Agronomists and contract surveyors map crops from the air, often several fields in a morning. They need an electric multirotor survey drone that carries a camera on a stabilised mount. The camera must look straight down for mapping and ahead for inspection, past the airframe. The drone travels ready to fly in a van and lands on stubble. A stopped motor over a field must not bring it down. The operators already own chargers for six-cell lithium-polymer packs. They change packs in the field between flights.

The first camera is 40 × 40 × 52 mm without its lens and weighs 120 g, with a 1/4-20 UNC socket in one side. Heavier instruments will follow.

The maker is a small drone workshop that builds in batches. It has no equipment for carbon fibre and won't pay for moulds.

| Need | Target or limit |
|---|---|
| Yearly volume | 30 |
| Payload | 0.5 kg |
| Mass without payload | 8 kg at most |
| Flight time with payload | 15 minutes |
| Supply, and power in hover | 22.2 V, 1,250 W |
| Full thrust | at least 1.8 times take-off weight |
| One rotor stopped | stays in the air, under control |
| Size over turning blades | 1,250 × 1,650 mm, 450 mm high |
| Camera roll | 25° each way |
| Camera tilt | from 20° behind straight down to 25° above the horizon |
| Ground clearance under the camera mount, at any camera angle | 60 mm |
| Landing | 3 g, with 35 N sideways at one foot |
| Pack change | no tools, propellers left on |
| Weather | dew and drizzle, no flight in rain |

## Design

## What the air and the ground ask

I size everything at 9.6 kg with payload, because motors, packs and aluminium tubes together push the mass over its limit. The weight is then 94 N. A 3 g landing puts 9.6 × 9.81 × 3 / 4 = 71 N on each foot. Packs and receiver need open sky between the rotors, so I keep a lane about 420 mm wide free of blades.

## Where twelve rotors fit

A 13 × 6 inch propeller gives 18 N at 6,800 rpm for 0.35 N m. I count a lower rotor in another's wash at three quarters.

| Layout within 1,250 mm | Result |
|---|---|
| Flat ring of eight | With 30 mm between discs, blades of 345 mm at most fit, so the same 13 inch propellers: 8 × 18 = 144 N. With one rotor stopped and its opposite eased off, at most 108 N is left, 1.15 times the weight. Loses. |
| Four stacked pairs | With the lane kept open, the blades reach 415 mm and sweep 0.54 m². Loses. |
| Two rows of four stations, corners doubled | Eight discs sweep 0.68 m². 8 × 18 + 4 × 13.5 = 198 N. Chosen. |

Sixteen rotors won't fit: lower blades at the inner stations would strike the legs. Stations stand at x = ±380 and y = ±205 and ±565 mm, which leaves at least 30 mm between neighbouring discs.

The corner motors lean 3° outward. In hover a corner pair's 15 N then gives 0.8 N sideways at 565 mm, or 0.45 N m of yaw. One rotor's drag gives only 0.17 N m.

## Rotor drive

Hover needs 94.2 / 11 = 8.6 N from each upper rotor, at 4,700 rpm and 0.17 N m. The bought outrunners give 0.25 N m lasting and 0.35 N m peak, without gearing. Twelve shafts take 12 × 82 W; at 80% efficiency that is 1.23 kW.

Two 10 Ah packs in parallel hold 444 Wh. Eighty per cent of that lasts 17 minutes at 1.25 kW. Full throttle draws 12 × 13.5 = 162 A, or 81 A through each 90 A plug.

## Tubes, beams and clamps

Two booms carry the rotors. Two rails at x = ±184 mm carry packs, boards and camera. All are 25 × 0.8 mm aluminium tube. A corner pair gives 31.5 N at full throttle. Taken as 40 N, 340 mm beyond the beam's clamp, it bends the boom with 13.6 N m: 13,600 / 357 = 38 MPa in the plain tube. At the pin hole in the beam that about trebles, to 115 MPa, against the 276 MPa at which 6061-T6 yields.

Two box beams of 2 mm laminate join the tubes. Their webs are 45 mm deep in the middle and 32 mm at the booms, where the motor plates lie above them. Slit clamps hold the booms and rails, so fixing needs only small holes in them. Set screws or mount studs in those holes place what is clamped there, and set the lean.

## Legs for stubble

Each leg has a flat post and a crossing stay. The post carries 62 N of the foot's 71 N. At 9 mm net width and 4 mm thickness it buckles at about π² × 71,000 × 48 / 283² = 420 N. The 35 N side load bends it to about 37 MPa beside its top slot, under a tenth of the 500 MPa at which 7075-T6 yields.

## A camera ahead of legs and beams

Under the middle, a camera that looks ahead would see legs and beams. At the nose they lie behind it, the front rotors and the rails' ends stay to the sides, and the tail pack balances it. Two axes are enough, because the aircraft turns itself. A third would add another 145 g motor.

With payload, I take the rolling part as a 1.35 kg bar 340 mm long, 0.013 kg m². Reaching 120°/s in 0.1 s takes 0.27 N m; the direct-drive motor gives 0.3 N m lasting and 0.45 N m peak. Tilt needs about 0.02 N m from the same motor. Slots balance the roll axis by 8 mm either way and the camera's height by 4 mm. Fingers on each motor's bell meet a padded post at the end of travel.

The gimbal hangs from a laminate bridge on four rubber mounts. The flight controller has its own silicone mounts: 47 g on 4 × 0.7 N/mm rings at 39 Hz, half the rotors' 78 Hz.

## Making thirty a year without moulds

| Pieces | Material | Process, and what it asks |
|---|---|---|
| Booms, rails, leg bars, stays | aluminium 6061-T6 | sawn tube; all but the stays are drilled in a jig |
| Tube clamps, yoke arms | aluminium 6061-T6 | milled from flat bar |
| Gimbal yoke | aluminium 6061-T6 | flat tube, milled from both sides |
| Motor plates, stop plates | aluminium 6061-T6 | laser-cut, flat |
| Leg posts | aluminium 7075-T6 | laser-cut, flat |
| Beams, deck, cages, bridge, hanger cover | phenolic laminate, 2 mm | routed; cutter reliefs at tab roots, round-ended slots |
| Leg fittings, controller racks, hood, gimbal hanger | PA12 | printed from powder; hollows need an opening |
| Tilt spool, pivot stub, pivot housing | aluminium 6061-T6 | turned |
| Camera box; lid | clear resin; acrylic | printed; laser-cut |
| Boards | FR4 | etched, assembled, coated |

Motors, propellers, packs, camera, receiver, radio, gimbal controller, bearing, mounts and fasteners are bought.

## Leads that must bend, and leads that must not

Motor leads run through the beams, and on inside the booms to the corners. Rubber grommets line the leads' holes in the booms. The gimbal's leads loop under the roll motor, and the camera's pass through the hollow left pivot. The tail pack's leads lie in a bight, because its cage slides 135 mm aft. That moves the centre of mass 1.35 × 135 / 9.6 = 19 mm, most of the 23 mm that 0.5 kg at the nose costs. Held by clamp friction alone, the cage could slip off the rails in flight, so its set screws find holes there every 27 mm.

## Threading it together

1. Bond the beams, cages, deck and bridge, and fit the boards to the deck.
2. Pass the rails through the front beam. Slide on the front cage, deck, rear beam and tail cage.
3. Pass the booms through, pull the leads, and fit the motors.
4. Fit the legs, tighten the beams' rail clamps, then add bridge and gimbal.
5. Fit packs and, last, propellers.

In the field the packs lift straight up once unplugged and unstrapped. A motor comes off after its station's bolts.

## Check against the brief

| Target | Verdict |
|---|---|
| 30 a year | met; no piece needs a mould |
| Payload 0.5 kg | lift is there, as even the 146 N below exceeds the 94 N weight; balance with each instrument to be tested |
| 8 kg without payload | missed: about 9.1 kg with the light camera |
| 15 minutes | to be tested; 17 by calculation, but hover must stay under 1.42 kW, and a rougher estimate from disc loading gives 1.67 kW; if a thrust stand confirms that, larger propellers on stronger motors must follow, set farther apart, for which the size limits leave room, and the weight must come down too, as 15 inch ones alone still take 1.45 kW |
| 22.2 V, 1,250 W | voltage met; power to be tested, 1.23 kW by calculation for the rotors alone, 1.67 kW by the rougher estimate, which would call for the larger propellers and lower weight named above |
| 1.8 times weight | to be tested on the thrust stand; 2.1 by calculation, but if hover takes 1.67 kW, only 198 × 1.23 / 1.67 = 146 N, or 1.55, and the stronger motors are needed here too |
| One rotor stopped | to be tested; with an inner one out, at most 162 N is left, 1.7 times weight, or 119 N and 1.27 times if hover takes 1.67 kW, of which the motors can hold only 0.25 / 0.35, or 85 N, for long, so stronger ones are needed here too; less what holding the heading takes |
| 1,250 × 1,650 × 450 mm | met: 1,097 × 1,460 × 379 |
| Roll 25° | met, 30° |
| Tilt 20° behind down, 25° above horizon | met, 25° and 30° |
| 60 mm clearance | met: 68 mm under the yoke's left end at full roll, 64 mm with the yoke shifted 8 mm in its slots |
| 3 g landing | to be tested; posts hold by the sums above; rails hold too: even 3 kg on the pair, 370 mm beyond a beam, gives 3 × 29.4 × 370 / 2 / 357 = 46 MPa, about 140 at a pin hole, against 276; leg bars have to be worked out at their key holes, the bonded joints are open |
| Pack change | met: plugs and straps open by hand, and the 160 mm packs rise through the 420 mm lane between the blades |
| Dew and drizzle | boards are coated; motors are open, to be tested |

These weak spots stay open, each with the change it needs:

- The drone is about 1.1 kg too heavy. Tubes and posts of aluminium, not carbon, account for about half of that. They must be bought in carbon, cut and drilled, at a higher price, and the tubes must be tested for crushing in their clamps; where the other half can come off has to be worked out.
- Supply currents disturb the compass, by an estimated 13° at full throttle before calibration. The receiver therefore sits 100 mm off centre, away from the tail pack's leads. That doesn't settle it: a correction from the measured current has to be worked out, and if it can't hold the heading, the receiver must go up on a mast.
- The packs have no diodes between them, so they must be charged and changed as a pair. A full pack could set an empty one on fire, so each needs an ideal diode; its rating and heat have to be worked out. Even with diodes they stay a pair, as the fuller one would carry up to 162 A through its 90 A plug.
- The gimbal has no brakes and goes limp without power, so it needs a travel clamp for the van.

The drone as modelled here still lacks these changes. The diodes must be in before anyone flies it, and weight, thrust, flight time and compass must be settled before it is sold.

design.py (build123d, millimetres) builds the pieces and their assembly, and ends with product, the parts list, where each made piece names the folder of its shop programs. Its other words: bodies: what moves as one, the first standing still; joins: how the copies of a body hold; joints: a tree, each at 0 in the pose drawn; stops: copies that meet at the end of a range; cables: drawn only; order: each copy with the way it comes from, and how far; show: about six seconds of the product at work; yearly: how many are made in a year; spec: the ratings, loads, sizes and flows of such a product; drives: what moves each axis; tools: tool points with their payload; balances: it walks, flies, swims or balances; tolerances: datums, sizes and fits that matter, by piece. Part 1 of 3:

FILE: design.py
"""Twelve-rotor H-frame survey copter with a two-axis camera gimbal in its nose."""

import math
from collections import defaultdict
from functools import cache

from build123d import *


# ---------------------------------------------------------------- sizes
# x runs across, y along the booms with the nose at -y. Heights count from the plane of the tubes.
TUBE_Z = 288  # plane of the tubes over the floor
TUBE_D, TUBE_WALL = 25, 0.8
TUBE_HOLE = TUBE_D + 0.8  # the clamps locate the tubes, the plates only let them pass
BOOM_X, INNER_Y, CORNER_Y = 380, 205, 565
BOOM_L = 2 * (CORNER_Y + 21)
LEAN = 3  # the corner motors lean outward, for yaw control
RAIL_X, RAIL_NOSE, RAIL_L = 184, -595, 1230  # the tail cage slides aft on the rails' free ends to trim a heavier camera
GROMMET_HOLE, GROMMET_BORE, LEAD_EXIT = 12, 9.5, 38  # ways for the motor leads
PIN_HOLE, RAIL_PIN_HOLE = 3.1, 3.2  # they take the tip of the set screw, or the damper's stud, that places and clocks a clamp

M3_CLEAR, M3_TAP, DRIVER_HOLE = 3.4, 2.5, 6.5  # the last lets a button head and its key through
CLAMP_W, CLAMP_H, CLAMP_T, CLAMP_SLIT = 38, 17, 6, 1.5  # the slit stays open on the thinnest tube when its bolt is tightened to 0.5 N m
CLAMP_BOLT_X, CLAMP_Y = 15.5, 17  # bolts from the tube's axis; clamps from the middle of a station
CLAMP_BORE, CLAMP_LEAD = TUBE_D + 0.15, 0.7  # it slides on drawn tube of 25 +-0.1, and the slit takes up the play

PLY = 2
TAB_W, SLOT_L, SLOT_W, RIB, WINDOW_R = 10, 11.7, 2.2, 5, 2.5  # bonded tabs and lattice windows
FLOOR_Z = -CLAMP_H - PLY / 2  # mid-plane of the plates that lie under clamps

# Rotor motor, bought whole and balanced; heights count from its mounting face
PLATE_L, PLATE_T = 40, 2
MOTOR_D, MOTOR_PCD = 35, 25  # foot: four M3 on a 25 circle
BASE_T, BASE_NOTCH, BASE_NOTCH_R = 5, 9, 8
STEM_D, STEM_H, SHAFT_D, CLIP_D, CLIP_HOLE = 14, 31, 4, 7, 8.5  # bearing tube, shaft and the clip under it
STATOR_D, STATOR_Z, STATOR_L, TEETH, POLES, AIR_GAP = 28, 10, 20, 12, 14, 0.4
RING_Z, RING_TOP, RING_BORE = 6, 39, 32.6
BELL_Z, BELL_RIM, BELL_CONE, BELL_TOP, HUB_D = 35, 40, 46, 49, 17
BELL_RECESS_D, BELL_RECESS_Z = 29, 38.5
VENT_D, VENT_R, VENTS = 5, 11.5, 6
SHAFT_END, SHAFT_TIP, STUD_D, STUD_FROM, STUD_TO = -2.5, 72, 6, 56, 66  # M6 propeller stud
PROP_D, PROP_PITCH, PROP_HUB_H = 330, 152, 7  # 13 x 6 inch: 18 N at 6800 rpm and 0.35 N m
BLADE = [(6, 11, 4.5), (18, 17, 3.8), (35, 28, 3.2), (60, 38, 2.8), (90, 39, 2.3), (120, 33, 1.8), (148, 22, 1.3), (PROP_D / 2, 8, 0.8)]  # radius, chord, thickness

# Cross beams
BEAM_X, BEAM_W, WEB_Y = BOOM_X + CLAMP_W / 2, 51, 21.3
BEAM_TOP, BEAM_KNEE, BEAM_NECK = 28, 210, 355
BEAM_END = CLAMP_H - CLAMP_SLIT - 0.5  # the webs' ends stay clear of the motor plate as its clamps close
BEAM_SLOPE = math.degrees(math.atan2(BEAM_TOP - BEAM_END, BEAM_NECK - BEAM_KNEE))
CAP_X, SLOPE_CAP_L = 160, 120
FLOOR_TABS, CAP_TABS, SLOPE_TABS = (35, 150, 218, 318, 350), (35, 135), (14, 106)
WAY_X, WAY_TOP = (112, 169), 18.5  # window that the leads pass in webs, ribs and cages

# Legs
LEG_X, BAR, BAR_WALL, BAR_L = 283, 15, 1, 580
BAR_Z, BAR_BOLT_Y = -CLAMP_H + BAR / 2, 9
SLEEVE_D = 5  # a sleeve through the bar takes the pull of each cross bolt
BLOCK_L, BLOCK_H, BLOCK_WALL, BLOCK_PEG, BLOCK_PEG_X = 40, 19, 3, 4, 14  # bonded in a beam, it passes a foot's side load from the bar into both webs
FOOT_Y, FOOT_D, FOOT_T, PAD_D, PAD_T = 244, 26, 4, 22, 2
POST_LEAN, POST_L, POST_T, POST_TOP_W, POST_FOOT_W = 11, 283, 4, 20, 11
POST_SLOTS = [(240, 8), (205, 7), (170, 6), (135, 5), (100, 4.5)]  # middle along the post, width
STAY_D, STAY_WALL, STAY_L, STAY_FROM = 12, 0.8, 378, 16
STAY_LEAN, STAY_SKEW, SPIGOT_L, BOND = 51, 1.2, 16, 0.15  # the skew lets the two stays of a side pass each other
HEAD_Y, BRACKET_Y, SADDLE_WALL, SADDLE_L = 276, -82, 4.5, 26

# Battery cages
CAGE_YS, CAGE_GAP = (-143, 455), 60
CAGE_TOP, CAGE_BOTTOM, CAGE_FLAT, CAGE_KNEE = 58, -61, 82, 128
EAR_TOP, EAR_BOTTOM, EAR_X = 20, -23, RAIL_X + CLAMP_W / 2
TRAY_Z, TRAY_TABS, STRAP_X, STRAP_W = -55, (-68, 0, 68), 36, 16
SHOULDER = math.degrees(math.atan2(CAGE_TOP - EAR_TOP, CAGE_KNEE - CAGE_FLAT))
SHOULDER_L, SHOULDER_TABS, SOCKET_SCREW = 44, (-11, 11), (14, 15)
PACK_L, PACK_W, PACK_H = 160, 48, 86
PACK_STOP_X, PACK_STOP_H, PACK_STOP_TABS = PACK_L / 2 + 0.5 + PLY / 2, 14, (-14, 14)  # an upright at each end of a pack
PLUG_W, PLUG_T, PLUG_RISE, PLUG_GRIP, SOCKET_FOOT = 21, 10, 14, 0.04, 3  # XT90

# Centre deck and boards
DECK_Y, DECK_RIB_Y, DECK_X, DECK_TABS = 35, 115, 130, (25, 95, 150)
SPAR_XS, SPAR_H, SPAR_END, SPAR_TABS = (40, 126), 16, 6, (-102, -32, 32, 102)  # lengthwise under the deck, from rib to rib
DECK_CLAMP_Y = DECK_RIB_Y - (WEB_Y - CLAMP_Y)
PINNED_YS = (CLAMP_Y - INNER_Y, CAGE_YS[0], DECK_Y - DECK_CLAMP_Y, INNER_Y - CLAMP_Y, CAGE_YS[1])  # a clamp of each beam, cage and of the deck
AFT_YS = [CAGE_YS[1] + 27 * k for k in range(1, 6)]  # where the tail cage is pinned once it's slid aft
PCB_T, SPACER_H = 1.6, 6
FULL_VOLTS, ROTOR_AMPS = 25.2, 13.5  # six full cells; one rotor at full throttle
PACK_WIRE_HOLE, ESC_WIRE_HOLE = 4.4, 2.15  # for leads of 6 and 1.5 mm2
POWER_W, POWER_L, POWER_HOLE = 84, 216, (28, 64)
POWER_OUT_X, POWER_IN, POWER_FLIGHT_Y, POWER_GIMBAL, POWER_LAMP = 38, (18, 102), -60, (0, -76), (24, -55)
OUTLET_PITCH, OUTLET_H, LAMP_WAY_X = 5, 20, 46  # XT30, with the plug in it
FLIGHT_W, FLIGHT_L, FLIGHT_PCD = 58, 78, 45  # M3 on a 45 square
FLIGHT_OUT_X, FLIGHT_OUT_PITCH, FLIGHT_PORT_X, FLIGHT_PORT_Y, BAROMETER = 25, 6, 16, 35, (-7, 11)
HOOD_ROOM, HOOD_WALL, HOOD_FOOT, FOAM_W, FOAM_T = 4.5, 1.6, 2, 10, 4
GEL_D, GEL_H, GEL_WALL = 12, 16, 0.7  # the 47 g of flight controller and hood ring at 39 Hz on four, and 25 Hz sideways; the rotors hover at 78 Hz
ESC_X, ESC_L, ESC_W, ESC_PITCH, ESC_HOLE = 88, 74, 29, 32, (33.5, 11)
ESC_YS = [(k - 2.5) * ESC_PITCH for k in range(6)]
ESC_IN_X, ESC_IN_Y, ESC_SIGNAL, ESC_OUT_X = -33.5, 3, (-24.5, 10.5), 29
RACK_H, RACK_BAR, RACK_SCREW_Y = 9, 4, 2 * ESC_PITCH
DAMPER_D, DAMPER_H, DAMPER_STUD = 10, 13, 6  # the stud is set with thread lock
MODULE_SCREW_X, AERIAL_X = 28, -8
RECEIVER_X = -100  # its compass lies clear of the tail pack's leads and their inlet
LEAD_Y, LEAD_TIE_X, LEAD_TIE_W, TIE_W, TIE_T = DECK_RIB_Y - 10, 138, 12, 3.6, 1  # where the battery leads cross the deck and are tied to it

# Gimbal bridge
DAMPER_YS, BRIDGE_Y = (-485, -323), -388
BRIDGE_Z, BRIDGE_TOP = CLAMP_H + DAMPER_H + PLY, 54  # top of its floor and of its webs
TRUSS_NOSE, TRUSS_TAIL, TRUSS_X, TRUSS_FLAT, TRUSS_TIP = -565, -300, 7, 24, 3
TRUSS_SLOPE = math.degrees(math.atan2(BRIDGE_TOP - BRIDGE_Z - TRUSS_TIP, BRIDGE_Y - TRUSS_FLAT - TRUSS_NOSE))
TRUSS_TABS, TRUSS_CAP_TABS, TRUSS_CAP_L, STRIP_W = (-520, -440, -345), (62, 128), 150, 22
GIRDER_X, GIRDER_Y, GIRDER_W, GIRDER_TABS = RAIL_X - TRUSS_X - PLY / 2, 18, 44, (15, 80, 155)

# Gimbal
GIMBAL_Y, GIMBAL_Z = -450, -101  # where roll and tilt axes cross
ROLL_X, ROLL_TRIM = 32, 8  # the roll axis passes through the centre of mass of all that rolls; slots shift that so far either way
ROLL_RANGE, TILT_RANGE = (-30, 30), (-25, 120)  # tilt: from past straight down, for when the aircraft brakes, to 30 over the horizon
DRIVE_D, DRIVE_H, DRIVE_PCD = 56, 26, 30  # pancake motors: four M3 on a 30 circle in each face
DRIVE_PILOT, DRIVE_BORE, PILOT_L, PILOT_PLAY = 22, 8, 2.5, 0.04  # a spigot under the foot and the hollow shaft centre them
YOKE_X, YOKE_BACK, YOKE_H, YOKE_D, YOKE_WALL = 167, 58, 40, 12, 1
YOKE_REAR, YOKE_WINDOW, YOKE_WINDOW_XS = YOKE_BACK + YOKE_D, 22, (-136, -104, -72, -40, -8, 72, 118)
ARM_T, ARM_LEAD, TENON_L, TENON_W, TENON_PLAY, TENON_SCREW = 3, 0.5, 14, 10, 0.3, (8, 14)  # an arm's two tenons lie in the tube's end
STOP_R, STOP_T, STOP_POST_D, STOP_POST_L, BUFFER_D, BUFFER_L, FINGER_W = 36, 2, 6, 30, 10, 8, 8  # two fingers on each bell meet a padded post
CONTROLLER_X, CONTROLLER_Z, CONTROLLER_W, CONTROLLER_SCREW = 118, -27, 50, 19
HANGER_W, HANGER_NOSE, HANGER_FRONT, HANGER_BOTTOM, HANGER_WALL, HANGER_ROOF = 42, -422, -392, -39, 2.5, 8
NECK_Y, NECK_T, NECK_FACE, NECK_TOP = GIMBAL_Y + YOKE_REAR + STOP_T + DRIVE_H, 20, 4, -28
NECK_L, NECK_LEAN = math.hypot(ROLL_X, NECK_TOP - GIMBAL_Z), math.degrees(math.atan2(ROLL_X, NECK_TOP - GIMBAL_Z))
HANGER_SCREWS = [(x, y) for x in (-12, 12) for y in (HANGER_NOSE + 7, NECK_Y - 9)]
COVER_Z, COVER_SCREWS = HANGER_BOTTOM + HANGER_W / 2, [(x, z) for x in (-15.5, 15.5) for z in (-15.5, 15.5)]
BOX_L, BOX_W, BOX_H, BOX_WALL, BOX_PAD, LID_T = 174, 50, 95, 2, 4, 2
LID_SCREW, BOX_POST = (BOX_L / 2 - 6, BOX_H / 2 - 6), 10
BOX_PILOT, BOX_PILOT_PLAY = 10, 0.15  # it centres spool and stub
KNURLS, INSERT_PLAY = {3: 4.6, 2.5: 4}, 0.2  # over the knurls of the inserts; resin doesn't melt, so the box's are bonded
STUB_FLANGE_D, STUB_PCD, STUB_D, STUB_BORE, STUB_T = 24, 16.5, 10, 5.5, 5
STUB_WAY, STUB_STEP = 6.5, 40  # the wider part of its bore
SPOOL_L, SPOOL_D, SPOOL_FLANGE_D, SPOOL_FLANGE_T = YOKE_X - DRIVE_H - STOP_T - BOX_L / 2, 11, 38, 3
PIVOT_BORE, PIVOT_D, PIVOT_W = 8, 16, 5  # 688-2RS
SEAT_D, JOURNAL_D, FLOAT = PIVOT_D + 0.02, PIVOT_BORE - 0.02, 1.5  # both rings slip on and are bonded, the inner one wherever the arms bring it on the journal
HOUSING_L, HOUSING_BORE, HOUSING_TAP, GROMMET_GRIP = 16, 13.5, 6.5, 3
JOURNAL_Z = YOKE_X - HOUSING_L - BOX_L / 2
COMPUTER, COMPUTER_HOLES, COMPUTER_Y = (-20, -11), [(x, z) for x in (-19, 39) for z in (-24.5, 24.5)], 6  # 85 x 56, M2.5 on 58 x 49
CAMERA_X, CAMERA_W, CAMERA_H, LENS_D, CAMERA_SCREW_Z = 50, 40, 52, 28, 12  # 1/4-20 UNC socket
CAMERA_TRIM = 4  # its screw lies in a slot, to balance the tilt axis

UP = (Align.CENTER, Align.CENTER, Align.MIN)
DOWN = (Align.CENTER, Align.CENTER, Align.MAX)
SIDES = (-1, 1)


# ---------------------------------------------------------------- features that plates share
def both(values):
    return [s * v for v in values for s in SIDES]


def ring_of(diameter, count, start=0):
    """Points on a bolt circle."""
    turns = [math.radians(start + 360 * k / count) for k in range(count)]
    return [(diameter / 2 * math.cos(a), diameter / 2 * math.sin(a)) for a in turns]


def rounded(points, radius, inset=0):
    """A polygon with round corners, its sides moved in by inset."""
    with BuildSketch() as outline:
        area = sum(a[0] * b[1] - a[1] * b[0] for a, b in zip(points, [*points[1:], points[0]]))
        Polygon(*(points if area > 0 else points[::-1]), align=None)
        if inset:
            offset(amount=-inset, kind=Kind.INTERSECTION)
        fillet(outline.vertices(), radius)
    return outline.sketch


def windows(cells, rib=RIB, mirrored=False):
    """Cuts a window in each cell, which leaves ribs between them."""
    for cell in cells:
        for s in SIDES if mirrored else (1,):
            add(rounded([(s * x, y) for x, y in cell], WINDOW_R, rib / 2), mode=Mode.SUBTRACT)


def warren(x0, x1, count, low, high, high_end=None):
    """The cells of a Warren truss from x0 to x1; its top chord may slope."""
    xs = [x0 + (x1 - x0) * k / (count - 1) for k in range(count)]
    top = lambda x: high if high_end is None else high + (high_end - high) * (x - x0) / (x1 - x0)
    nodes = [(x, top(x) if k % 2 else low) for k, x in enumerate([x0, *xs, x1])]
    return [nodes[k : k + 3] for k in range(count)]


def oblong(x0, x1, y0, y1):
    return [(x0, y0), (x1, y0), (x1, y1), (x0, y1)]


def tabs(places):
    """A tab that stands along y across each place, with a cutter relief at each root."""
    with Locations(*places):
        Rectangle(TAB_W, 2 * PLY)
        with GridLocations(TAB_W + SLOT_W, 0, 2, 1):
            Circle(SLOT_W / 2, mode=Mode.SUBTRACT)


def slots(places):
    """The slot for a tab at each place."""
    with Locations(*places):
        SlotOverall(SLOT_L, SLOT_W, mode=Mode.SUBTRACT)


def holes(points, diameter=M3_CLEAR):
    with Locations(*points):
        Circle(diameter / 2, mode=Mode.SUBTRACT)


def spot(x, y, angle=0):
    return Pos(x, y) * Rot(0, 0, angle)


def clamp_bolts(xs, ys):
    return [(x + s * CLAMP_BOLT_X, y) for x in xs for y in ys for s in SIDES]


def turned(points):
    """The half section of a round piece about z, from (radius, z) points."""
    with BuildSketch(Plane.XZ) as section:
        Polygon(*points, align=None)
    return section.sketch


# ---------------------------------------------------------------- frame
def boom_holes():
    """The holes of the right boom: place along it, angle from +z toward +x, diameter."""
    for s in SIDES:
        yield s * INNER_Y, -90, GROMMET_HOLE
        yield s * (INNER_Y - CLAMP_Y), 0, PIN_HOLE
        yield s * (CORNER_Y - CLAMP_Y), LEAN, PIN_HOLE
        yield s * (CORNER_Y - LEAD_EXIT), LEAN, GROMMET_HOLE
        yield s * (CORNER_Y - LEAD_EXIT), LEAN + 180, GROMMET_HOLE


def make_boom():
    with BuildPart() as boom:
        with BuildSketch(Plane.XZ):
            Circle(TUBE_D / 2)
            Circle(TUBE_D / 2 - TUBE_WALL, mode=Mode.SUBTRACT)
        extrude(amount=BOOM_L / 2, both=True)
        for y, angle, diameter in boom_holes():
            with Locations(Pos(0, y, 0) * Rot(0, angle, 0)):
                Cylinder(diameter / 2, TUBE_D, align=UP, mode=Mode.SUBTRACT)
    return boom.part


def rail_holes():
    """Places along a rail, from its nose, where clamps are pinned to it."""
    return [y - RAIL_NOSE for y in (*DAMPER_YS, *PINNED_YS, *AFT_YS)]


def make_rail():
    with BuildPart() as rail:
        with BuildSketch(Plane.XZ):
            Circle(TUBE_D / 2)
            Circle(TUBE_D / 2 - TUBE_WALL, mode=Mode.SUBTRACT)
        extrude(amount=-RAIL_L)
        with Locations(*[(0, y, 0) for y in rail_holes()]):
            Cylinder(RAIL_PIN_HOLE / 2, TUBE_D, align=UP, mode=Mode.SUBTRACT)
    return rail.part


def make_tube_clamp():
    """A slit collar: the bolt beside the slit draws it shut, and both bolts hold the plates above and below."""
    with BuildPart() as clamp:
        with BuildSketch(Plane.XZ):
            RectangleRounded(CLAMP_W, 2 * CLAMP_H, 0.5)
            Circle(CLAMP_BORE / 2, mode=Mode.SUBTRACT)
        extrude(amount=CLAMP_T / 2, both=True)
        chamfer([edge for edge in clamp.edges().filter_by(GeomType.CIRCLE) if edge.radius > TUBE_D / 2], CLAMP_LEAD)
        Box(CLAMP_W, CLAMP_T, CLAMP_SLIT, align=(Align.MIN, Align.CENTER, Align.CENTER), mode=Mode.SUBTRACT)
        with Locations(*clamp_bolts([0], [0])):
            Hole(M3_CLEAR / 2)
        Cylinder(3 / 2, CLAMP_H, align=UP, mode=Mode.SUBTRACT)  # M3 for a set screw or a damper's stud
    return clamp.part


def make_motor_plate():
    with BuildPart() as plate:
        with BuildSketch():
            RectangleRounded(CLAMP_W + 3, PLATE_L + 4, 3)
            holes(clamp_bolts([0], both([CLAMP_Y])) + ring_of(MOTOR_PCD, 4, 45))
            holes([(0, 0)], CLIP_HOLE)  # room for the shaft's clip
        extrude(amount=PLATE_T)
    return plate.part


def make_beam_floor():
    edge = WEB_Y - 2.5
    with BuildPart() as floor:
        with BuildSketch():
            RectangleRounded(2 * BEAM_X + 2, BEAM_W, 4)
            windows(warren(MODULE_SCREW_X + 5, 162, 5, -edge, edge) + warren(205, LEG_X - BLOCK_L / 2, 3, -edge, edge) + warren(LEG_X + BLOCK_L / 2, 359, 3, -edge, edge), mirrored=True)
            slots([(x, y) for x in both(FLOOR_TABS) for y in both([WEB_Y])])
            holes(clamp_bolts(both([RAIL_X, BOOM_X]), both([CLAMP_Y])))
            holes([(x, y) for x in both([LEG_X]) for y in both([BAR_BOLT_Y])] + [(x, 0) for x in both([MODULE_SCREW_X])])
            holes([(x + k, 0) for x in both([LEG_X]) for k in both([BLOCK_PEG_X])], BLOCK_PEG)
            holes([(x, 0) for x in both([RAIL_X, BOOM_X])], 22)
            holes([(0, 0)], 22)
        extrude(amount=PLY / 2, both=True)
    return floor.part


def slope_frame(s):
    """Where the top edge of a beam's web starts to fall toward the boom on side s; x runs down the slope."""
    return Rot(0, 0, 90 - 90 * s) * Pos(BEAM_KNEE, 0, BEAM_TOP) * Rot(0, BEAM_SLOPE, 0)


def make_beam_web():
    half = [(BEAM_X, -CLAMP_H), (BEAM_X, BEAM_END), (BEAM_NECK, BEAM_END), (BEAM_KNEE, BEAM_TOP)]
    fall = lambda x: BEAM_TOP - 3 - max(x - BEAM_KNEE, 0) * math.tan(math.radians(BEAM_SLOPE))
    low, notch, deep = -CLAMP_H + 2.5, BAR + 0.6, BAR + 0.3
    with BuildPart() as web:
        with BuildSketch():
            add(rounded(half + [(-x, z) for x, z in half[::-1]], 2))
            windows(warren(-WAY_X[0], WAY_X[0], 7, low, fall(0)))
            windows([oblong(*WAY_X, low, WAY_TOP)] + [cell for x0, x1 in ((199, LEG_X - BLOCK_L / 2), (LEG_X + BLOCK_L / 2, 365)) for cell in warren(x0, x1, 3, low, fall(x0), fall(x1))], mirrored=True)
            holes([(x, 0) for x in both([RAIL_X, BOOM_X])], TUBE_HOLE)
            with Locations(*[(x, -CLAMP_H) for x in both([LEG_X])]):  # the leg bars pass here
                Rectangle(notch, 2 * deep, mode=Mode.SUBTRACT)
                holes([(x, deep) for x in both([(notch - SLOT_W) / 2])], SLOT_W)
            tabs([spot(x, -CLAMP_H) for x in both(FLOOR_TABS)] + [spot(x, BEAM_TOP) for x in both(CAP_TABS)])
            tabs([spot(s * BEAM_KNEE, BEAM_TOP, -s * BEAM_SLOPE) * Pos(s * t, 0) for s in SIDES for t in SLOPE_TABS])
        extrude(amount=PLY / 2, both=True)
    return web.part


def make_beam_cap():
    edge = WEB_Y - 2.5
    with BuildPart() as cap:
        with BuildSketch():
            RectangleRounded(2 * CAP_X, BEAM_W, 4)
            windows(warren(MODULE_SCREW_X + 5, CAP_X - 3, 5, -edge, edge), mirrored=True)
            holes([(x, 0) for x in both([MODULE_SCREW_X])], DRIVER_HOLE)  # over the radio's screws
            slots([(x, y) for x in both(CAP_TABS) for y in both([WEB_Y])])
            holes([(0, 0)], 22)
        extrude(amount=PLY / 2, both=True)
    return cap.part


def make_slope_cap():
    edge = WEB_Y - 2.5
    with BuildPart() as cap:
        with BuildSketch():
            add(rounded(oblong(0, SLOPE_CAP_L, -BEAM_W / 2, BEAM_W / 2), 4))
            windows(warren(3, 58, 2, -edge, edge) + [oblong(58, 88, -edge, edge), oblong(88, SLOPE_CAP_L - 3, -edge, edge)])
            slots([(x, y) for x in SLOPE_TABS for y in both([WEB_Y])])
        extrude(amount=PLY / 2, both=True)
    return cap.part


# ---------------------------------------------------------------- rotor motor and propeller
def make_motor_stator():
    """The fixed part of a rotor motor: foot, bearing tube, and the core with a coil on each tooth."""
    r, bore = STATOR_D / 2, SHAFT_D / 2 + 0.05
    with BuildPart() as stator:
        revolve(turned([(bore, 0), (MOTOR_D / 2, 0), (MOTOR_D / 2, BASE_T), (STEM_D / 2, BASE_T), (STEM_D / 2, STEM_H), (bore, STEM_H)]), Axis.Z)
        with BuildSketch():  # cooling air and the leads pass here
            with PolarLocations(BASE_NOTCH_R + MOTOR_D / 2, 4):
                SlotOverall(MOTOR_D, BASE_NOTCH)
        extrude(amount=BASE_T, mode=Mode.SUBTRACT)
        with Locations(*ring_of(MOTOR_PCD, 4, 45)):
            Cylinder(3 / 2, BASE_T, align=UP, mode=Mode.SUBTRACT)
        with BuildSketch(Plane.XY.offset(STATOR_Z)):  # teeth and coils
            Circle(r)
            Circle(r - 1.2, mode=Mode.SUBTRACT)
            with PolarLocations(r, TEETH, 180 / TEETH):
                Rectangle(4, 1.6, mode=Mode.SUBTRACT)
            with PolarLocations(r - 4.2, TEETH):
                Rectangle(7.4, 2.2)
        extrude(amount=STATOR_L)
        with Locations(Pos(0, 0, STATOR_Z + STATOR_L / 2)):
            with PolarLocations(10.3, TEETH):
                Box(4.2, 4, STATOR_L + 6)
        with Locations((12.5, 0, 3)):  # sleeve of the three phases
            Box(7, 4.4, 4.4)
        with Locations((10.5, 0, 6)):
            Box(3, 3, 4)
    return stator.part


def make_motor_bell():
    """The turning part: the ring with its magnets, the vented crown, and the shaft with its propeller stud."""
    r, shaft, clip, stud = MOTOR_D / 2, SHAFT_D / 2, CLIP_D / 2, STUD_D / 2
    inside = [(0, SHAFT_END), (shaft, SHAFT_END), (shaft, -0.7), (clip, -0.7), (clip, -0.1), (shaft, -0.1), (shaft, STEM_H + 0.1), (clip, STEM_H + 0.1), (clip, BELL_RECESS_Z),
              (BELL_RECESS_D / 2, BELL_RECESS_Z), (BELL_RECESS_D / 2, BELL_Z), (RING_BORE / 2, BELL_Z), (RING_BORE / 2, RING_Z)]
    seam = [(r, RING_TOP - 0.6), (r - 0.3, RING_TOP - 0.3), (r, RING_TOP)]
    crown = [(r, BELL_RIM), (HUB_D / 2, BELL_CONE), (HUB_D / 2, BELL_TOP), (stud, BELL_TOP), (stud, STUD_TO), (stud - 0.7, STUD_TO + 0.7), (1, SHAFT_TIP), (0, SHAFT_TIP)]
    with BuildPart() as bell:
        revolve(turned([*inside, (r, RING_Z), *seam, *crown]), Axis.Z)
        with BuildSketch(Plane.XY.offset(STATOR_Z)):  # magnets
            with PolarLocations(STATOR_D / 2 + AIR_GAP, POLES):
                Rectangle(2.2, 5.2, align=(Align.MIN, Align.CENTER))
        extrude(amount=STATOR_L)
        with Locations(Pos(0, 0, BELL_RECESS_Z)):
            with PolarLocations(VENT_R, VENTS):
                Cylinder(VENT_D / 2, BELL_TOP - BELL_RECESS_Z, align=UP, mode=Mode.SUBTRACT)
    return bell.part


def aerofoil(radius, chord, thickness, hand):
    """A cambered section of the blade that lies along +x; hand 1 turns anticlockwise, seen from above."""
    angle = min(math.degrees(math.atan2(PROP_PITCH, 2 * math.pi * radius)), 1.3 * radius, 24)
    nose, tail = (hand * 0.4 * chord, 0), (-hand * 0.6 * chord, 0)
    with BuildSketch(Plane.YZ.offset(radius) * Rot(0, 0, hand * angle)) as section:
        with BuildLine():
            Spline(nose, (hand * 0.3 * chord, 0.42 * thickness), (0, 0.62 * thickness), (-hand * 0.3 * chord, 0.42 * thickness), tail)
            Spline(nose, (hand * 0.3 * chord, -0.3 * thickness), (0, -0.38 * thickness), (-hand * 0.3 * chord, -0.2 * thickness), tail)
        make_face()
    return section.sketch


def make_propeller(hand):
    with BuildPart() as propeller:
        blade = loft([aerofoil(*row, hand) for row in BLADE])
        add(blade.rotate(Axis.Z, 180))
        Cylinder(HUB_D / 2 + 0.5, PROP_HUB_H)
        Hole(STUD_D / 2 + 0.05)
    return propeller.part


# ---------------------------------------------------------------- legs
# A leg is laid out under the middle of its bar, with the foot toward +y.
FOOT_AT = Pos(0, FOOT_Y, PAD_T - TUBE_Z)
POST_AT = FOOT_AT * Pos(0, 2, FOOT_T) * Rot(-POST_LEAN, 0, 0)
STAY_AT = FOOT_AT * Pos(0, -2, FOOT_T + 1) * Rot(STAY_LEAN, 0, 0) * Rot(0, STAY_SKEW, 0)
HEAD_AT, BRACKET_AT = Pos(0, HEAD_Y, BAR_Z), Pos(0, BRACKET_Y, BAR_Z)
SPIGOT_R = STAY_D / 2 - STAY_WALL - BOND


def make_leg_bar():
    with BuildPart() as bar:
        with BuildSketch(Plane.XZ):
            Rectangle(BAR, BAR)
            Rectangle(BAR - 2 * BAR_WALL, BAR - 2 * BAR_WALL, mode=Mode.SUBTRACT)
        extrude(amount=BAR_L / 2, both=True)
        with Locations(*[(0, y + k) for y in both([INNER_Y]) for k in both([BAR_BOLT_Y])]):  # the screws clamp the lower wall only
            Hole(M3_CLEAR / 2)
            Cylinder(DRIVER_HOLE / 2, BAR, align=UP, mode=Mode.SUBTRACT)
        with Locations(*[Pos(0, y, 0) * Rot(0, 90, 0) for y in both([HEAD_Y, BRACKET_Y])]):
            Hole((SLEEVE_D + 0.1) / 2)
    return bar.part


def make_leg_block():
    """It stands on a beam's floor, astride the leg bar, and fills the room between the webs."""
    width, half, cheek = 2 * (WEB_Y - BOND) - PLY, BAR / 2 + BOND, (BLOCK_L - BAR) / 2
    with BuildPart() as block:
        Box(BLOCK_L, width, BLOCK_H, align=UP)
        Box(2 * half, width, BAR + BOND, align=UP, mode=Mode.SUBTRACT)
        chamfer([edge for face in block.faces().filter_by(Axis.Y) for edge in face.edges() if abs(edge.center().X) < half + 0.1 and 0 < edge.center().Z < BLOCK_H], 0.8)
        with BuildSketch(Plane.XY.offset(BLOCK_H)):
            with GridLocations(BLOCK_L - cheek + 1, 0, 2, 1):
                RectangleRounded(cheek - 2 * BLOCK_WALL + 1, width - 2 * BLOCK_WALL, 2)
        extrude(amount=2 - BLOCK_H, mode=Mode.SUBTRACT)
        with Locations(*[(0, y) for y in both([BAR_BOLT_Y])]):
            Cylinder(DRIVER_HOLE / 2, BLOCK_H, align=UP, mode=Mode.SUBTRACT)
        with Locations(*[(x, 0) for x in both([BLOCK_PEG_X])]):
            Cylinder(BLOCK_PEG / 2 - BOND, PLY - 0.2, align=DOWN)
    return block.part


def make_leg_post():
    half = [(POST_FOOT_W / 2, 0), (POST_FOOT_W / 2, 14), (POST_TOP_W / 2, POST_L - 24), (POST_TOP_W / 2, POST_L)]
    with BuildPart() as post:
        with BuildSketch():
            Polygon(*half, *[(-x, y) for x, y in half[::-1]], align=None)
            for y, width in POST_SLOTS:
                with Locations((0, y)):
                    SlotOverall(29, width, rotation=90, mode=Mode.SUBTRACT)
        extrude(amount=POST_T / 2, both=True)
    return post.part


def make_leg_stay():
    with BuildPart() as stay:
        with BuildSketch():
            Circle(STAY_D / 2)
            Circle(STAY_D / 2 - STAY_WALL, mode=Mode.SUBTRACT)
        extrude(amount=STAY_L)
    return stay.part


def spigot(shank):
    """The half section of a plug for a stay: a shoulder at z = 0, a tapered tip above it."""
    return turned([(0, -shank), (STAY_D / 2, -shank), (STAY_D / 2, 0), (SPIGOT_R, 0), (SPIGOT_R, SPIGOT_L - 1), (SPIGOT_R - 0.8, SPIGOT_L), (0, SPIGOT_L)])


@cache
def stay_plug(shank):
    with BuildPart() as plug:
        revolve(spigot(shank), Axis.Z)
    return plug.part


def make_foot():
    post_at, stay_at = FOOT_AT.inverse() * POST_AT, FOOT_AT.inverse() * STAY_AT
    with BuildPart() as foot:
        Cylinder(FOOT_D / 2, FOOT_T, align=UP)
        chamfer(foot.edges().group_by(Axis.Z)[-1], 1)
        with Locations(post_at * Pos(0, 0, -2)):
            Box(POST_FOOT_W + 4.5, POST_T + 4.5, 14, align=UP)
        with Locations(stay_at * Pos(0, 0, STAY_FROM)):
            add(stay_plug(STAY_FROM + 2))
        with Locations(post_at):  # socket of the post
            Box(POST_FOOT_W + 2 * BOND, POST_T + 2 * BOND, 20, align=UP, mode=Mode.SUBTRACT)
        Box(2 * FOOT_D, 2 * FOOT_D, 10, align=DOWN, mode=Mode.SUBTRACT)
    return foot.part


def saddle_seat():
    """Cuts the channel that the leg bar lies in, with its lead-in, and the hole of the cross bolt."""
    half, top = BAR / 2 + BOND, BAR / 2
    section = [(-half, -top), (half, -top), (half, top - 2), (half + 1, top), (half + 1, top + 5), (-half - 1, top + 5), (-half - 1, top), (-half, top - 2)]
    with BuildSketch(Plane.XZ.offset(-SADDLE_L / 2 - 1.5)) as channel:
        Polygon(*section, align=None)
    extrude(channel.sketch, amount=2 * SADDLE_L, mode=Mode.SUBTRACT)
    Cylinder(M3_CLEAR / 2, 2 * BAR, rotation=(0, 90, 0), mode=Mode.SUBTRACT)


def make_leg_head():
    post_top = HEAD_AT.inverse() * POST_AT * Pos(0, 0, POST_L)
    with BuildPart() as head:
        with Locations((0, 4, -2)):
            Box(BAR + 2 * SADDLE_WALL, SADDLE_L + 8, BAR + 4)
        with Locations(post_top * Pos(0, -0.5, 3)):
            Box(POST_TOP_W + 6, POST_T + 8, 24, align=DOWN)
        saddle_seat()
        with Locations(post_top):  # socket of the post
            Box(POST_TOP_W + 2 * BOND, POST_T + 2 * BOND, 30, align=DOWN, mode=Mode.SUBTRACT)
    return head.part


def make_stay_bracket():
    stay_top = BRACKET_AT.inverse() * STAY_AT * Pos(0, 0, STAY_FROM + STAY_L) * Rot(180, 0, 0)
    with BuildPart() as bracket:
        with Locations((0, 0, -2.5)):
            Box(BAR + 2 * SADDLE_WALL, SADDLE_L, BAR + 5)
        with Locations((3, 0, -BAR / 2 - 3)):
            Box(BAR + 2 * SADDLE_WALL + 4, SADDLE_L, 7)
        with Locations(stay_top):
            add(stay_plug(20))
        saddle_seat()
    return bracket.part


# ---------------------------------------------------------------- battery cages
SHOULDER_SPOT = spot((CAGE_FLAT + CAGE_KNEE) / 2, (CAGE_TOP + EAR_TOP) / 2, -SHOULDER) * Pos(0, -4.5)  # mid-plane of a shoulder plate
SHOULDER_AT = Pos(SHOULDER_SPOT.position.X, 0, SHOULDER_SPOT.position.Y) * Rot(0, SHOULDER, 0)


def make_cage_plate():
    half = [(CAGE_FLAT, CAGE_BOTTOM), (CAGE_KNEE + 4, EAR_BOTTOM), (EAR_X, EAR_BOTTOM), (EAR_X, EAR_TOP), (CAGE_KNEE, EAR_TOP), (CAGE_FLAT, CAGE_TOP)]
    top, low, corner = CAGE_TOP - 7, TRAY_Z + 1, CAGE_FLAT - 8
    cells = [[(0, 0), (0, top), (corner, top)], [(0, 0), (0, low), (corner, low)], [(0, 0), (corner, top), (WAY_X[0], 19), (WAY_X[0], -27), (corner + 4, low)]]
    with BuildPart() as plate:
        with BuildSketch():
            add(rounded(half + [(-x, z) for x, z in half[::-1]], 8))
            windows(cells, rib=8, mirrored=True)
            windows([oblong(WAY_X[0], WAY_X[1], EAR_BOTTOM + 3, EAR_TOP - 3)], mirrored=True)
            holes([(x, 0) for x in both([RAIL_X])], TUBE_HOLE)
            holes([(x, CAGE_TOP - 5.5) for x in both([12, 36, 60])])  # for accessories
            slots([(x, TRAY_Z) for x in TRAY_TABS] + [(x, FLOOR_Z) for x in both([RAIL_X])])
            for s in SIDES:
                slots([spot(s * SHOULDER_SPOT.position.X, SHOULDER_SPOT.position.Y, -s * SHOULDER) * Pos(t, 0) for t in SHOULDER_TABS])
        extrude(amount=PLY / 2, both=True)
    return plate.part


def make_battery_tray():
    edge = CAGE_GAP / 2
    with BuildPart() as tray:
        with BuildSketch():
            RectangleRounded(2 * PACK_STOP_X + 8, CAGE_GAP, 2)
            with Locations(*[(x, y) for x in both([STRAP_X]) for y in both([edge])]):  # the straps pass here
                RectangleRounded(STRAP_W + 5, CAGE_GAP - PACK_W, 2, mode=Mode.SUBTRACT)
            windows(warren(-CAGE_FLAT + 4, CAGE_FLAT - 4, 5, -edge + 9, edge - 9), rib=7)
            slots([spot(x, y, 90) for x in both([PACK_STOP_X]) for y in PACK_STOP_TABS])
            tabs([(x, y) for x in TRAY_TABS for y in both([edge])])
        extrude(amount=PLY / 2, both=True)
    return tray.part


def make_pack_stop():
    """It stands on the tray, at y = 0."""
    with BuildPart() as stop:
        with BuildSketch():
            add(rounded(oblong(0.2 - CAGE_GAP / 2, CAGE_GAP / 2 - 0.2, 0, PACK_STOP_H), 2))
            tabs([(x, 0) for x in PACK_STOP_TABS])
        extrude(amount=PLY / 2, both=True)
    return stop.part


def make_cage_shelf():
    with BuildPart() as shelf:
        with BuildSketch():
            RectangleRounded(CLAMP_W + 3, CAGE_GAP, 2)
            holes(clamp_bolts([0], [0]))
            holes([(0, y) for y in both([13])], 20)
            tabs([(0, y) for y in both([CAGE_GAP / 2])])
        extrude(amount=PLY / 2, both=True)
    return shelf.part


def make_shoulder_plate():
    with BuildPart() as plate:
        with BuildSketch():
            RectangleRounded(SHOULDER_L, CAGE_GAP, 2)
            windows([oblong(-SHOULDER_L / 2 + 3, 6, -CAGE_GAP / 2 + 4, CAGE_GAP / 2 - 4)])
            holes([(SOCKET_SCREW[0], y) for y in both([SOCKET_SCREW[1]])])
            tabs([(x, y) for x in SHOULDER_TABS for y in both([CAGE_GAP / 2])])
        extrude(amount=PLY / 2, both=True)
    return plate.part


def make_battery():
    with BuildPart() as pack:
        Box(PACK_L, PACK_W, PACK_H, align=UP)
        fillet(pack.edges(), 3)
    return pack.part


def make_strap():
    with BuildPart() as strap:
        with BuildSketch(Plane.YZ):
            with Locations((0, (PACK_H - PLY) / 2)):
                RectangleRounded(PACK_W + 2.4, PACK_H + PLY + 2.4, 1.5)
                Rectangle(PACK_W, PACK_H + PLY, mode=Mode.SUBTRACT)
        extrude(amount=STRAP_W / 2, both=True)
    return strap.part


def make_battery_socket():
    """XT90 socket on a foot with two M3 holes; it stands on z = 0 and opens toward -x."""
    with BuildPart() as socket:
        with Locations((13, 0, PLUG_RISE)):
            Box(26, PLUG_W, PLUG_T)
        fillet(socket.edges().filter_by(Axis.X), 2)
        with Locations((2, 0, 0)):
            Box(12, PLUG_W - 2, PLUG_RISE - PLUG_T / 2 + 1, align=UP)
        with Locations((5, 0, PLUG_RISE)):
            Box(10, PLUG_W - 3, PLUG_T - 3, mode=Mode.SUBTRACT)
        with BuildSketch():
            SlotCenterToCenter(2 * SOCKET_SCREW[1], 8, rotation=90)
            holes([(0, y) for y in both([SOCKET_SCREW[1]])])
        extrude(amount=SOCKET_FOOT)
    return socket.part


def make_battery_plug():
    with BuildPart() as plug:
        with Locations((-10, 0, 0)):
            Box(20, PLUG_W, PLUG_T - 2.4)
        fillet(plug.edges().filter_by(Axis.X), 2)
        with Locations((4.5, 0, 0)):
            Box(9, PLUG_W - 3 + PLUG_GRIP, PLUG_T - 3 + PLUG_GRIP)
    return plug.part


def make_cable_tie():
    """Round a rail and the two battery leads beside it."""
    with BuildPart() as tie:
        with BuildSketch(Plane.XZ):
            with BuildLine():
                ThreePointArc((-4.5, 11.7), (TUBE_D / 2, 0), (-4.5, -11.7))
                Polyline((-4.5, -11.7), (-18.6, -6), (-18.6, 6), (-4.5, 11.7))
            make_face()
            offset(amount=TIE_T)
            Polygon((-4.5, -11.7), (-4.5, 11.7), (-18.6, 6), (-18.6, -6), align=None, mode=Mode.SUBTRACT)
            with Locations((0, TUBE_D / 2 + 2)):
                Rectangle(5, 4)
            Circle(TUBE_D / 2, mode=Mode.SUBTRACT)
        extrude(amount=TIE_W / 2, both=True)
    return tie.part


def make_tie(loop):
    """A cable tie, drawn tight round these corners."""
    with BuildPart() as tie:
        with BuildSketch():
            Polygon(*loop, align=None)
            offset(amount=TIE_T)
            Polygon(*loop, align=None, mode=Mode.SUBTRACT)
        extrude(amount=TIE_W / 2, both=True)
    return tie.part


DECK_LOOP = oblong(LEAD_Y - LEAD_TIE_W / 2, LEAD_Y + LEAD_TIE_W / 2, -CLAMP_H - PLY, -CLAMP_H + 7.5)
NECK_LOOP = [(-HANGER_W / 2, 0), (HANGER_W / 2, 0), (HANGER_W / 2, NECK_T), (-8, NECK_T + 4), (-HANGER_W / 2, NECK_T + 4)]
YOKE_LOOP = oblong(YOKE_BACK, YOKE_REAR, -YOKE_H / 2 - 2.4, YOKE_H / 2)


# ---------------------------------------------------------------- centre deck and boards
POWER_HOLES = [(x, y) for x in both([POWER_HOLE[0]]) for y in (-POWER_HOLE[1], 0, POWER_HOLE[1])]
FLIGHT_HOLES = [(x, y) for x in both([FLIGHT_PCD / 2]) for y in both([FLIGHT_PCD / 2])]
ESC_HOLES = [(ESC_HOLE[0], ESC_HOLE[1]), (-ESC_HOLE[0], -ESC_HOLE[1])]
RACK_HOLES = [(x, y) for x in both([ESC_HOLE[0]]) for y in both([RACK_SCREW_Y])]


def make_deck():
    end = DECK_RIB_Y + 4.5
    quarter = [(DECK_X, end - 40), (DECK_X + 24, end - 17), (EAR_X + 1, end - 17), (EAR_X + 1, end)]
    half = [(x, -y) for x, y in quarter[::-1]] + quarter
    rack_in, rack_out = ESC_X - ESC_HOLE[0] + 3, ESC_X + ESC_HOLE[0] - 3
    rows = [-end + 10, -RACK_SCREW_Y, 0, RACK_SCREW_Y, end - 10]
    with BuildPart() as deck:
        with BuildSketch():
            add(rounded(half + [(-x, y) for x, y in half[::-1]], 4))
            for y0, y1 in zip(rows, rows[1:]):
                windows([oblong(rack_in, rack_out, y0, y1)], rib=7, mirrored=True)
                windows([oblong(1 - SPAR_XS[0], SPAR_XS[0] - 1, y0 + 2, y1 - 2)], rib=7)
            holes([(s * LAMP_WAY_X, s * POWER_LAMP[1]) for s in SIDES], DRIVER_HOLE)
            slots([spot(x, y, 90) for x in both(SPAR_XS) for y in SPAR_TABS])
            holes(POWER_HOLES + [(s * ESC_X + x, y) for s in SIDES for x, y in RACK_HOLES] + clamp_bolts(both([RAIL_X]), both([DECK_CLAMP_Y])))
            holes([(s * LEAD_TIE_X, s * LEAD_Y + k) for s in SIDES for k in both([(LEAD_TIE_W + TIE_T) / 2])], 4)
            slots([(x, y) for x in both(DECK_TABS) for y in both([DECK_RIB_Y])])
        extrude(amount=PLY / 2, both=True)
    return deck.part


def make_deck_rib():
    edge = CLAMP_H - 2
    with BuildPart() as rib:
        with BuildSketch():
            RectangleRounded(2 * EAR_X, 2 * CLAMP_H, 2)
            windows(warren(-WAY_X[0], WAY_X[0], 7, -edge, edge))
            windows([oblong(*WAY_X, -edge, edge)], mirrored=True)
            holes([(x, 0) for x in both([RAIL_X])], TUBE_HOLE)
            tabs([(x, -CLAMP_H) for x in both(DECK_TABS)])
        extrude(amount=PLY / 2, both=True)
    return rib.part


def make_deck_spar():
    """It hangs from the deck, at y = 0, and is deepest in the middle."""
    end, knee = DECK_RIB_Y + 3, DECK_RIB_Y / 3
    with BuildPart() as spar:
        with BuildSketch():
            add(rounded([(-end, 0), (-end, -SPAR_END), (-knee, -SPAR_H), (knee, -SPAR_H), (end, -SPAR_END), (end, 0)], 2))
            holes([(x, -SPAR_H / 2) for x in (0, *both([16, 48]))], 7)
            tabs([(x, 0) for x in SPAR_TABS])
        extrude(amount=PLY / 2, both=True)
    return spar.part


def make_controller_rack():
    """A ladder that carries six speed controllers on posts, clear of the deck."""
    length = 6 * ESC_PITCH
    posts = [(x, y + k) for k in ESC_YS for x, y in ESC_HOLES]
    with BuildPart() as rack:
        with BuildSketch():
            RectangleRounded(2 * ESC_HOLE[0] + 7, length + 4, 3)
            with GridLocations(0, 2 * ESC_PITCH, 1, 3):
                RectangleRounded(2 * ESC_HOLE[0] - 7, 2 * ESC_PITCH - 4, 3, mode=Mode.SUBTRACT)
        extrude(amount=RACK_BAR)
        with Locations(*RACK_HOLES):
            Cylinder(3.2, RACK_H - 1, align=UP)
        with Locations(*posts):
            Cylinder(3, RACK_H, align=UP)
        with Locations(*posts):
            Hole(1.7 / 2)
        with Locations(*RACK_HOLES):
            Hole(2.3 / 2)
    return rack.part


def bare_board(length, width, drilled):
    with BuildPart() as board:
        with BuildSketch():
            RectangleRounded(length, width, 2)
            for diameter, points in drilled.items():
                holes(points, diameter)
        extrude(amount=PCB_T)
    return board.part


def make_distribution_board():
    return bare_board(POWER_W, POWER_L, {3.2: POWER_HOLES + FLIGHT_HOLES, PACK_WIRE_HOLE: [(x, y) for x in both([POWER_IN[0]]) for y in both([POWER_IN[1]])]})


def make_flight_controller():
    return bare_board(FLIGHT_W, FLIGHT_L, {3.2: FLIGHT_HOLES})


def make_flight_hood():
    """It stands on the flight controller at its four screws, keeps sun and draught off the sensors, and leaves the plugs free."""
    x, y, top = FLIGHT_W / 2 + 0.4, FLIGHT_L / 2 + 0.4, HOOD_ROOM + HOOD_WALL
    with BuildPart() as hood:
        with BuildSketch(Plane.XY.offset(-PCB_T)):
            RectangleRounded(2 * (x + HOOD_WALL), 2 * (y + HOOD_WALL), 4)
        extrude(amount=top + PCB_T)
        with BuildSketch(Plane.XY.offset(-PCB_T)):
            RectangleRounded(2 * x, 2 * y, 4 - HOOD_WALL)
        extrude(amount=HOOD_ROOM + PCB_T, mode=Mode.SUBTRACT)
        with Locations(*FLIGHT_HOLES):
            Cylinder(3.6, HOOD_FOOT, align=UP)
        with Locations(*[(*at, HOOD_FOOT - 0.5) for at in FLIGHT_HOLES]):
            Cylinder(4.3, HOOD_ROOM - HOOD_FOOT + 0.5, align=UP)
        with Locations(*[(*at, top) for at in FLIGHT_HOLES]):
            CounterBoreHole(M3_CLEAR / 2, 3.1, top - HOOD_FOOT)
        with BuildSketch(Plane.XY.offset(HOOD_ROOM)):
            with GridLocations(2 * FLIGHT_OUT_X + 1, 0, 2, 1):
                RectangleRounded(6.5, 6 * FLIGHT_OUT_PITCH - 0.5, 1)
            with GridLocations(0, 2 * FLIGHT_PORT_Y, 1, 2):
                RectangleRounded(2 * FLIGHT_PORT_X + 14, 7.5, 1)
        extrude(amount=HOOD_WALL, mode=Mode.SUBTRACT)
        with Locations((0, y, 1.6)):  # for a USB-C plug
            Box(13, 3 * HOOD_WALL, 6.5, mode=Mode.SUBTRACT)
    return hood.part


def make_barometer_foam():
    """It hangs in the hood, and lies on the barometer's port."""
    with BuildPart() as foam:
        Box(FOAM_W, FOAM_W, FOAM_T, align=DOWN)
    return foam.part


def make_speed_controller():
    return bare_board(ESC_L, ESC_W, {2.7: ESC_HOLES, ESC_WIRE_HOLE: [(ESC_IN_X, y) for y in both([ESC_IN_Y])]})


def make_damper():
    """Rubber bobbin with an M3 stud below and an M3 nut above."""
    r = DAMPER_D / 2
    with BuildPart() as damper:
        revolve(turned([(0, -DAMPER_STUD), (1.5, -DAMPER_STUD), (1.5, 0), (r, 0), (r, 2), (r - 1, 4), (r - 1, DAMPER_H - 4), (r, DAMPER_H - 2), (r, DAMPER_H),
                        (1.5, DAMPER_H), (1.5, DAMPER_H - 6), (0, DAMPER_H - 6)]), Axis.Z)
    return damper.part


def make_gel_mount():
    """A hollow ball of soft silicone, with an M3 stud below and an M3 nut above."""
    r, low, high = GEL_D / 2, 2, GEL_H - 6
    middle = (low + high) / 2
    with BuildPart() as mount:
        revolve(turned([(0, -5), (1.5, -5), (1.5, 0), (r - 2, 0), (r - 2, GEL_H), (1.5, GEL_H), (1.5, high + 1), (0, high + 1)]), Axis.Z)
        for skin, mode in ((0, Mode.ADD), (GEL_WALL, Mode.SUBTRACT)):
            with BuildSketch(Plane.XZ) as half:
                with BuildLine():
                    ThreePointArc((r - 2 - 1.5 * skin, low), (r - skin, middle), (r - 2 - 1.5 * skin, high))
                    Polyline((r - 2 - 1.5 * skin, high), (0, high), (0, low), (r - 2 - 1.5 * skin, low))
                make_face()
            revolve(half.sketch, Axis.Z, mode=mode)
        with Locations((0, r, middle)):  # vent
            Cylinder(0.5, r, rotation=(90, 0, 0), mode=Mode.SUBTRACT)
    return mount.part


def make_receiver():
    with BuildPart() as puck:
        Cylinder(24, 11, align=UP)
        fillet(puck.edges().group_by(Axis.Z)[-1], 5)
    return puck.part


def make_radio():
    """It hangs from z = 0, with its SMA socket pointing down."""
    with BuildPart() as radio:
        Box(2 * MODULE_SCREW_X + 10, 30, 10, align=DOWN)
        fillet(radio.edges().filter_by(Axis.Z), 3)
        with Locations((AERIAL_X, 0, 0)):
            Cylinder(6.35 / 2, 16, align=DOWN)
        with Locations(*[(x, 0) for x in both([MODULE_SCREW_X])]):
            Cylinder(3 / 2, 8, align=DOWN, mode=Mode.SUBTRACT)
    return radio.part


def make_aerial():
    with BuildPart() as aerial:
        revolve(turned([(6.35 / 2, 0), (4.5, 0), (4.5, -16), (3.2, -22), (3, -84), (2, -86), (0, -86), (0, -7), (6.35 / 2, -7)]), Axis.Z)
    return aerial.part


def make_lamp():
    with BuildPart() as lamp:
        with BuildSketch(Plane.YZ):
            add(rounded([(-47, 0), (47, 0), (36, -26), (-36, -26)], 3))
        extrude(amount=BAR / 2, both=True)
    return lamp.part

def make_grommet():
    """As it sits in the wall of a tube that lies along y, with a lip outside and one inside."""
    r, along = TUBE_D / 2, (90, 0, 0)
    with BuildPart() as grommet:
        Cylinder(GROMMET_HOLE / 2 + 0.7, r + 1, align=UP)
        Cylinder(r + 1, TUBE_D, rotation=along, mode=Mode.INTERSECT)
        with BuildSketch(Plane.XZ):
            Circle(r)
            Circle(r - TUBE_WALL, mode=Mode.SUBTRACT)
        extrude(amount=r, both=True, mode=Mode.SUBTRACT)
        Cylinder(GROMMET_HOLE / 2, r + 1, align=UP)
        Cylinder(r + 1, TUBE_D, rotation=along, mode=Mode.INTERSECT)
        Cylinder(r - TUBE_WALL - 0.8, TUBE_D, rotation=along, mode=Mode.SUBTRACT)
        Hole(GROMMET_BORE / 2)
    return grommet.part


def make_yoke_grommet():
    """The wall that it sits in lies from z = 0 up."""
    r, bore = GROMMET_HOLE / 2, GROMMET_BORE / 2
    with BuildPart() as grommet:
        revolve(turned([(bore, -1.5), (r - 0.3, -1.5), (r + 0.6, 0), (r, 0), (r, GROMMET_GRIP), (r + 1.5, GROMMET_GRIP), (r + 1.5, GROMMET_GRIP + 1.5), (bore, GROMMET_GRIP + 1.5)]), Axis.Z)
    return grommet.part


def make_tube_plug():
    """Its head lies on the tube's end at z = 0; its ribs grip the bore."""
    r, bore = TUBE_D / 2, TUBE_D / 2 - TUBE_WALL
    ribs = [corner for z in (-2, -5, -8) for corner in ((bore, z), (bore + 0.4, z), (bore + 0.4, z - 1), (bore, z - 1.5))]
    with BuildPart() as plug:
        revolve(turned([(0, 2), (r - 1, 2), (r, 1), (r, 0), (bore, 0), *ribs, (bore - 0.5, -10), (bore - 1.5, -10), (bore - 1.5, 0.5), (0, 0.5)]), Axis.Z)
    return plug.part


# ---------------------------------------------------------------- gimbal bridge
TRUSS_CAP_SPOT = spot(TRUSS_NOSE, BRIDGE_Z + TRUSS_TIP, TRUSS_SLOPE)  # the nose end of a truss's sloping edge


def make_bridge_floor():
    out, inner, band = RAIL_X + STRIP_W / 2, RAIL_X - STRIP_W / 2, GIRDER_W / 2
    half = [(HANGER_W / 2, HANGER_NOSE), (HANGER_W, BRIDGE_Y - band), (inner, BRIDGE_Y - band), (inner, TRUSS_NOSE), (out, TRUSS_NOSE), (out, TRUSS_TAIL),
            (inner, TRUSS_TAIL), (inner, BRIDGE_Y + band), (HANGER_W, BRIDGE_Y + band), (HANGER_W / 2, NECK_Y)]
    with BuildPart() as floor:
        with BuildSketch():
            add(rounded(half + [(-x, y) for x, y in half[::-1]], 4))
            windows(warren(30, inner - 2, 5, BRIDGE_Y - GIRDER_Y + 2.5, BRIDGE_Y + GIRDER_Y - 2.5), mirrored=True)
            holes([(0, BRIDGE_Y)], 22)
            holes(HANGER_SCREWS + [(x, y) for x in both([RAIL_X]) for y in DAMPER_YS])
            slots([(x, BRIDGE_Y + y) for x in both(GIRDER_TABS) for y in both([GIRDER_Y])])
            slots([spot(x + k, y, 90) for x in both([RAIL_X]) for k in both([TRUSS_X]) for y in TRUSS_TABS])
        extrude(amount=PLY / 2, both=True)
    return floor.part


def make_bridge_truss():
    low, knee = BRIDGE_Z + 2, BRIDGE_Y - TRUSS_FLAT
    rise = lambda y: BRIDGE_Z + TRUSS_TIP - 2 + (y - TRUSS_NOSE) * math.tan(math.radians(TRUSS_SLOPE))
    outline = [(TRUSS_NOSE, BRIDGE_Z), (TRUSS_TAIL, BRIDGE_Z), (TRUSS_TAIL, BRIDGE_Z + TRUSS_TIP), (BRIDGE_Y + TRUSS_FLAT, BRIDGE_TOP), (knee, BRIDGE_TOP), (TRUSS_NOSE, BRIDGE_Z + TRUSS_TIP)]
    with BuildPart() as truss:
        with BuildSketch():
            add(rounded(outline, 1.2))
            windows([[(y0, low), (y1, low), (y1, rise(y1)), (y0, rise(y0))] for y0, y1 in ((knee - 66, knee - 44), (knee - 44, knee - 22), (knee - 22, knee))], rib=4)
            windows([oblong(knee + 8, BRIDGE_Y + TRUSS_FLAT - 8, low, BRIDGE_TOP - 2)], rib=4)
            tabs([(y, BRIDGE_Z) for y in TRUSS_TABS] + [TRUSS_CAP_SPOT * Pos(t, 0) for t in TRUSS_CAP_TABS])
        extrude(amount=PLY / 2, both=True)
    return truss.part


def make_truss_cap():
    reach = (DAMPER_YS[0] - TRUSS_NOSE) / math.cos(math.radians(TRUSS_SLOPE))
    with BuildPart() as cap:
        with BuildSketch():
            add(rounded(oblong(0, TRUSS_CAP_L, -STRIP_W / 2, STRIP_W / 2), 4))
            holes([(reach, 0)], 9)  # the driver reaches the damper's screw here
            slots([(x, y) for x in TRUSS_CAP_TABS for y in both([TRUSS_X])])
        extrude(amount=PLY / 2, both=True)
    return cap.part


def make_girder_web():
    with BuildPart() as web:
        with BuildSketch():
            add(rounded(oblong(-GIRDER_X, GIRDER_X, BRIDGE_Z, BRIDGE_TOP), 1.2))
            windows(warren(24, GIRDER_X - 3, 7, BRIDGE_Z + 2, BRIDGE_TOP - 2), rib=4, mirrored=True)
            tabs([(x, z) for x in both(GIRDER_TABS) for z in (BRIDGE_Z, BRIDGE_TOP)])
        extrude(amount=PLY / 2, both=True)
    return web.part


def make_girder_cap():
    out = RAIL_X + STRIP_W / 2
    with BuildPart() as cap:
        with BuildSketch():
            RectangleRounded(2 * out, GIRDER_W, 4)
            windows(warren(-GIRDER_X + 2, GIRDER_X - 2, 11, -GIRDER_Y + 2.5, GIRDER_Y - 2.5))
            slots([(x, y) for x in both(GIRDER_TABS) for y in both([GIRDER_Y])])
        extrude(amount=PLY / 2, both=True)
    return cap.part
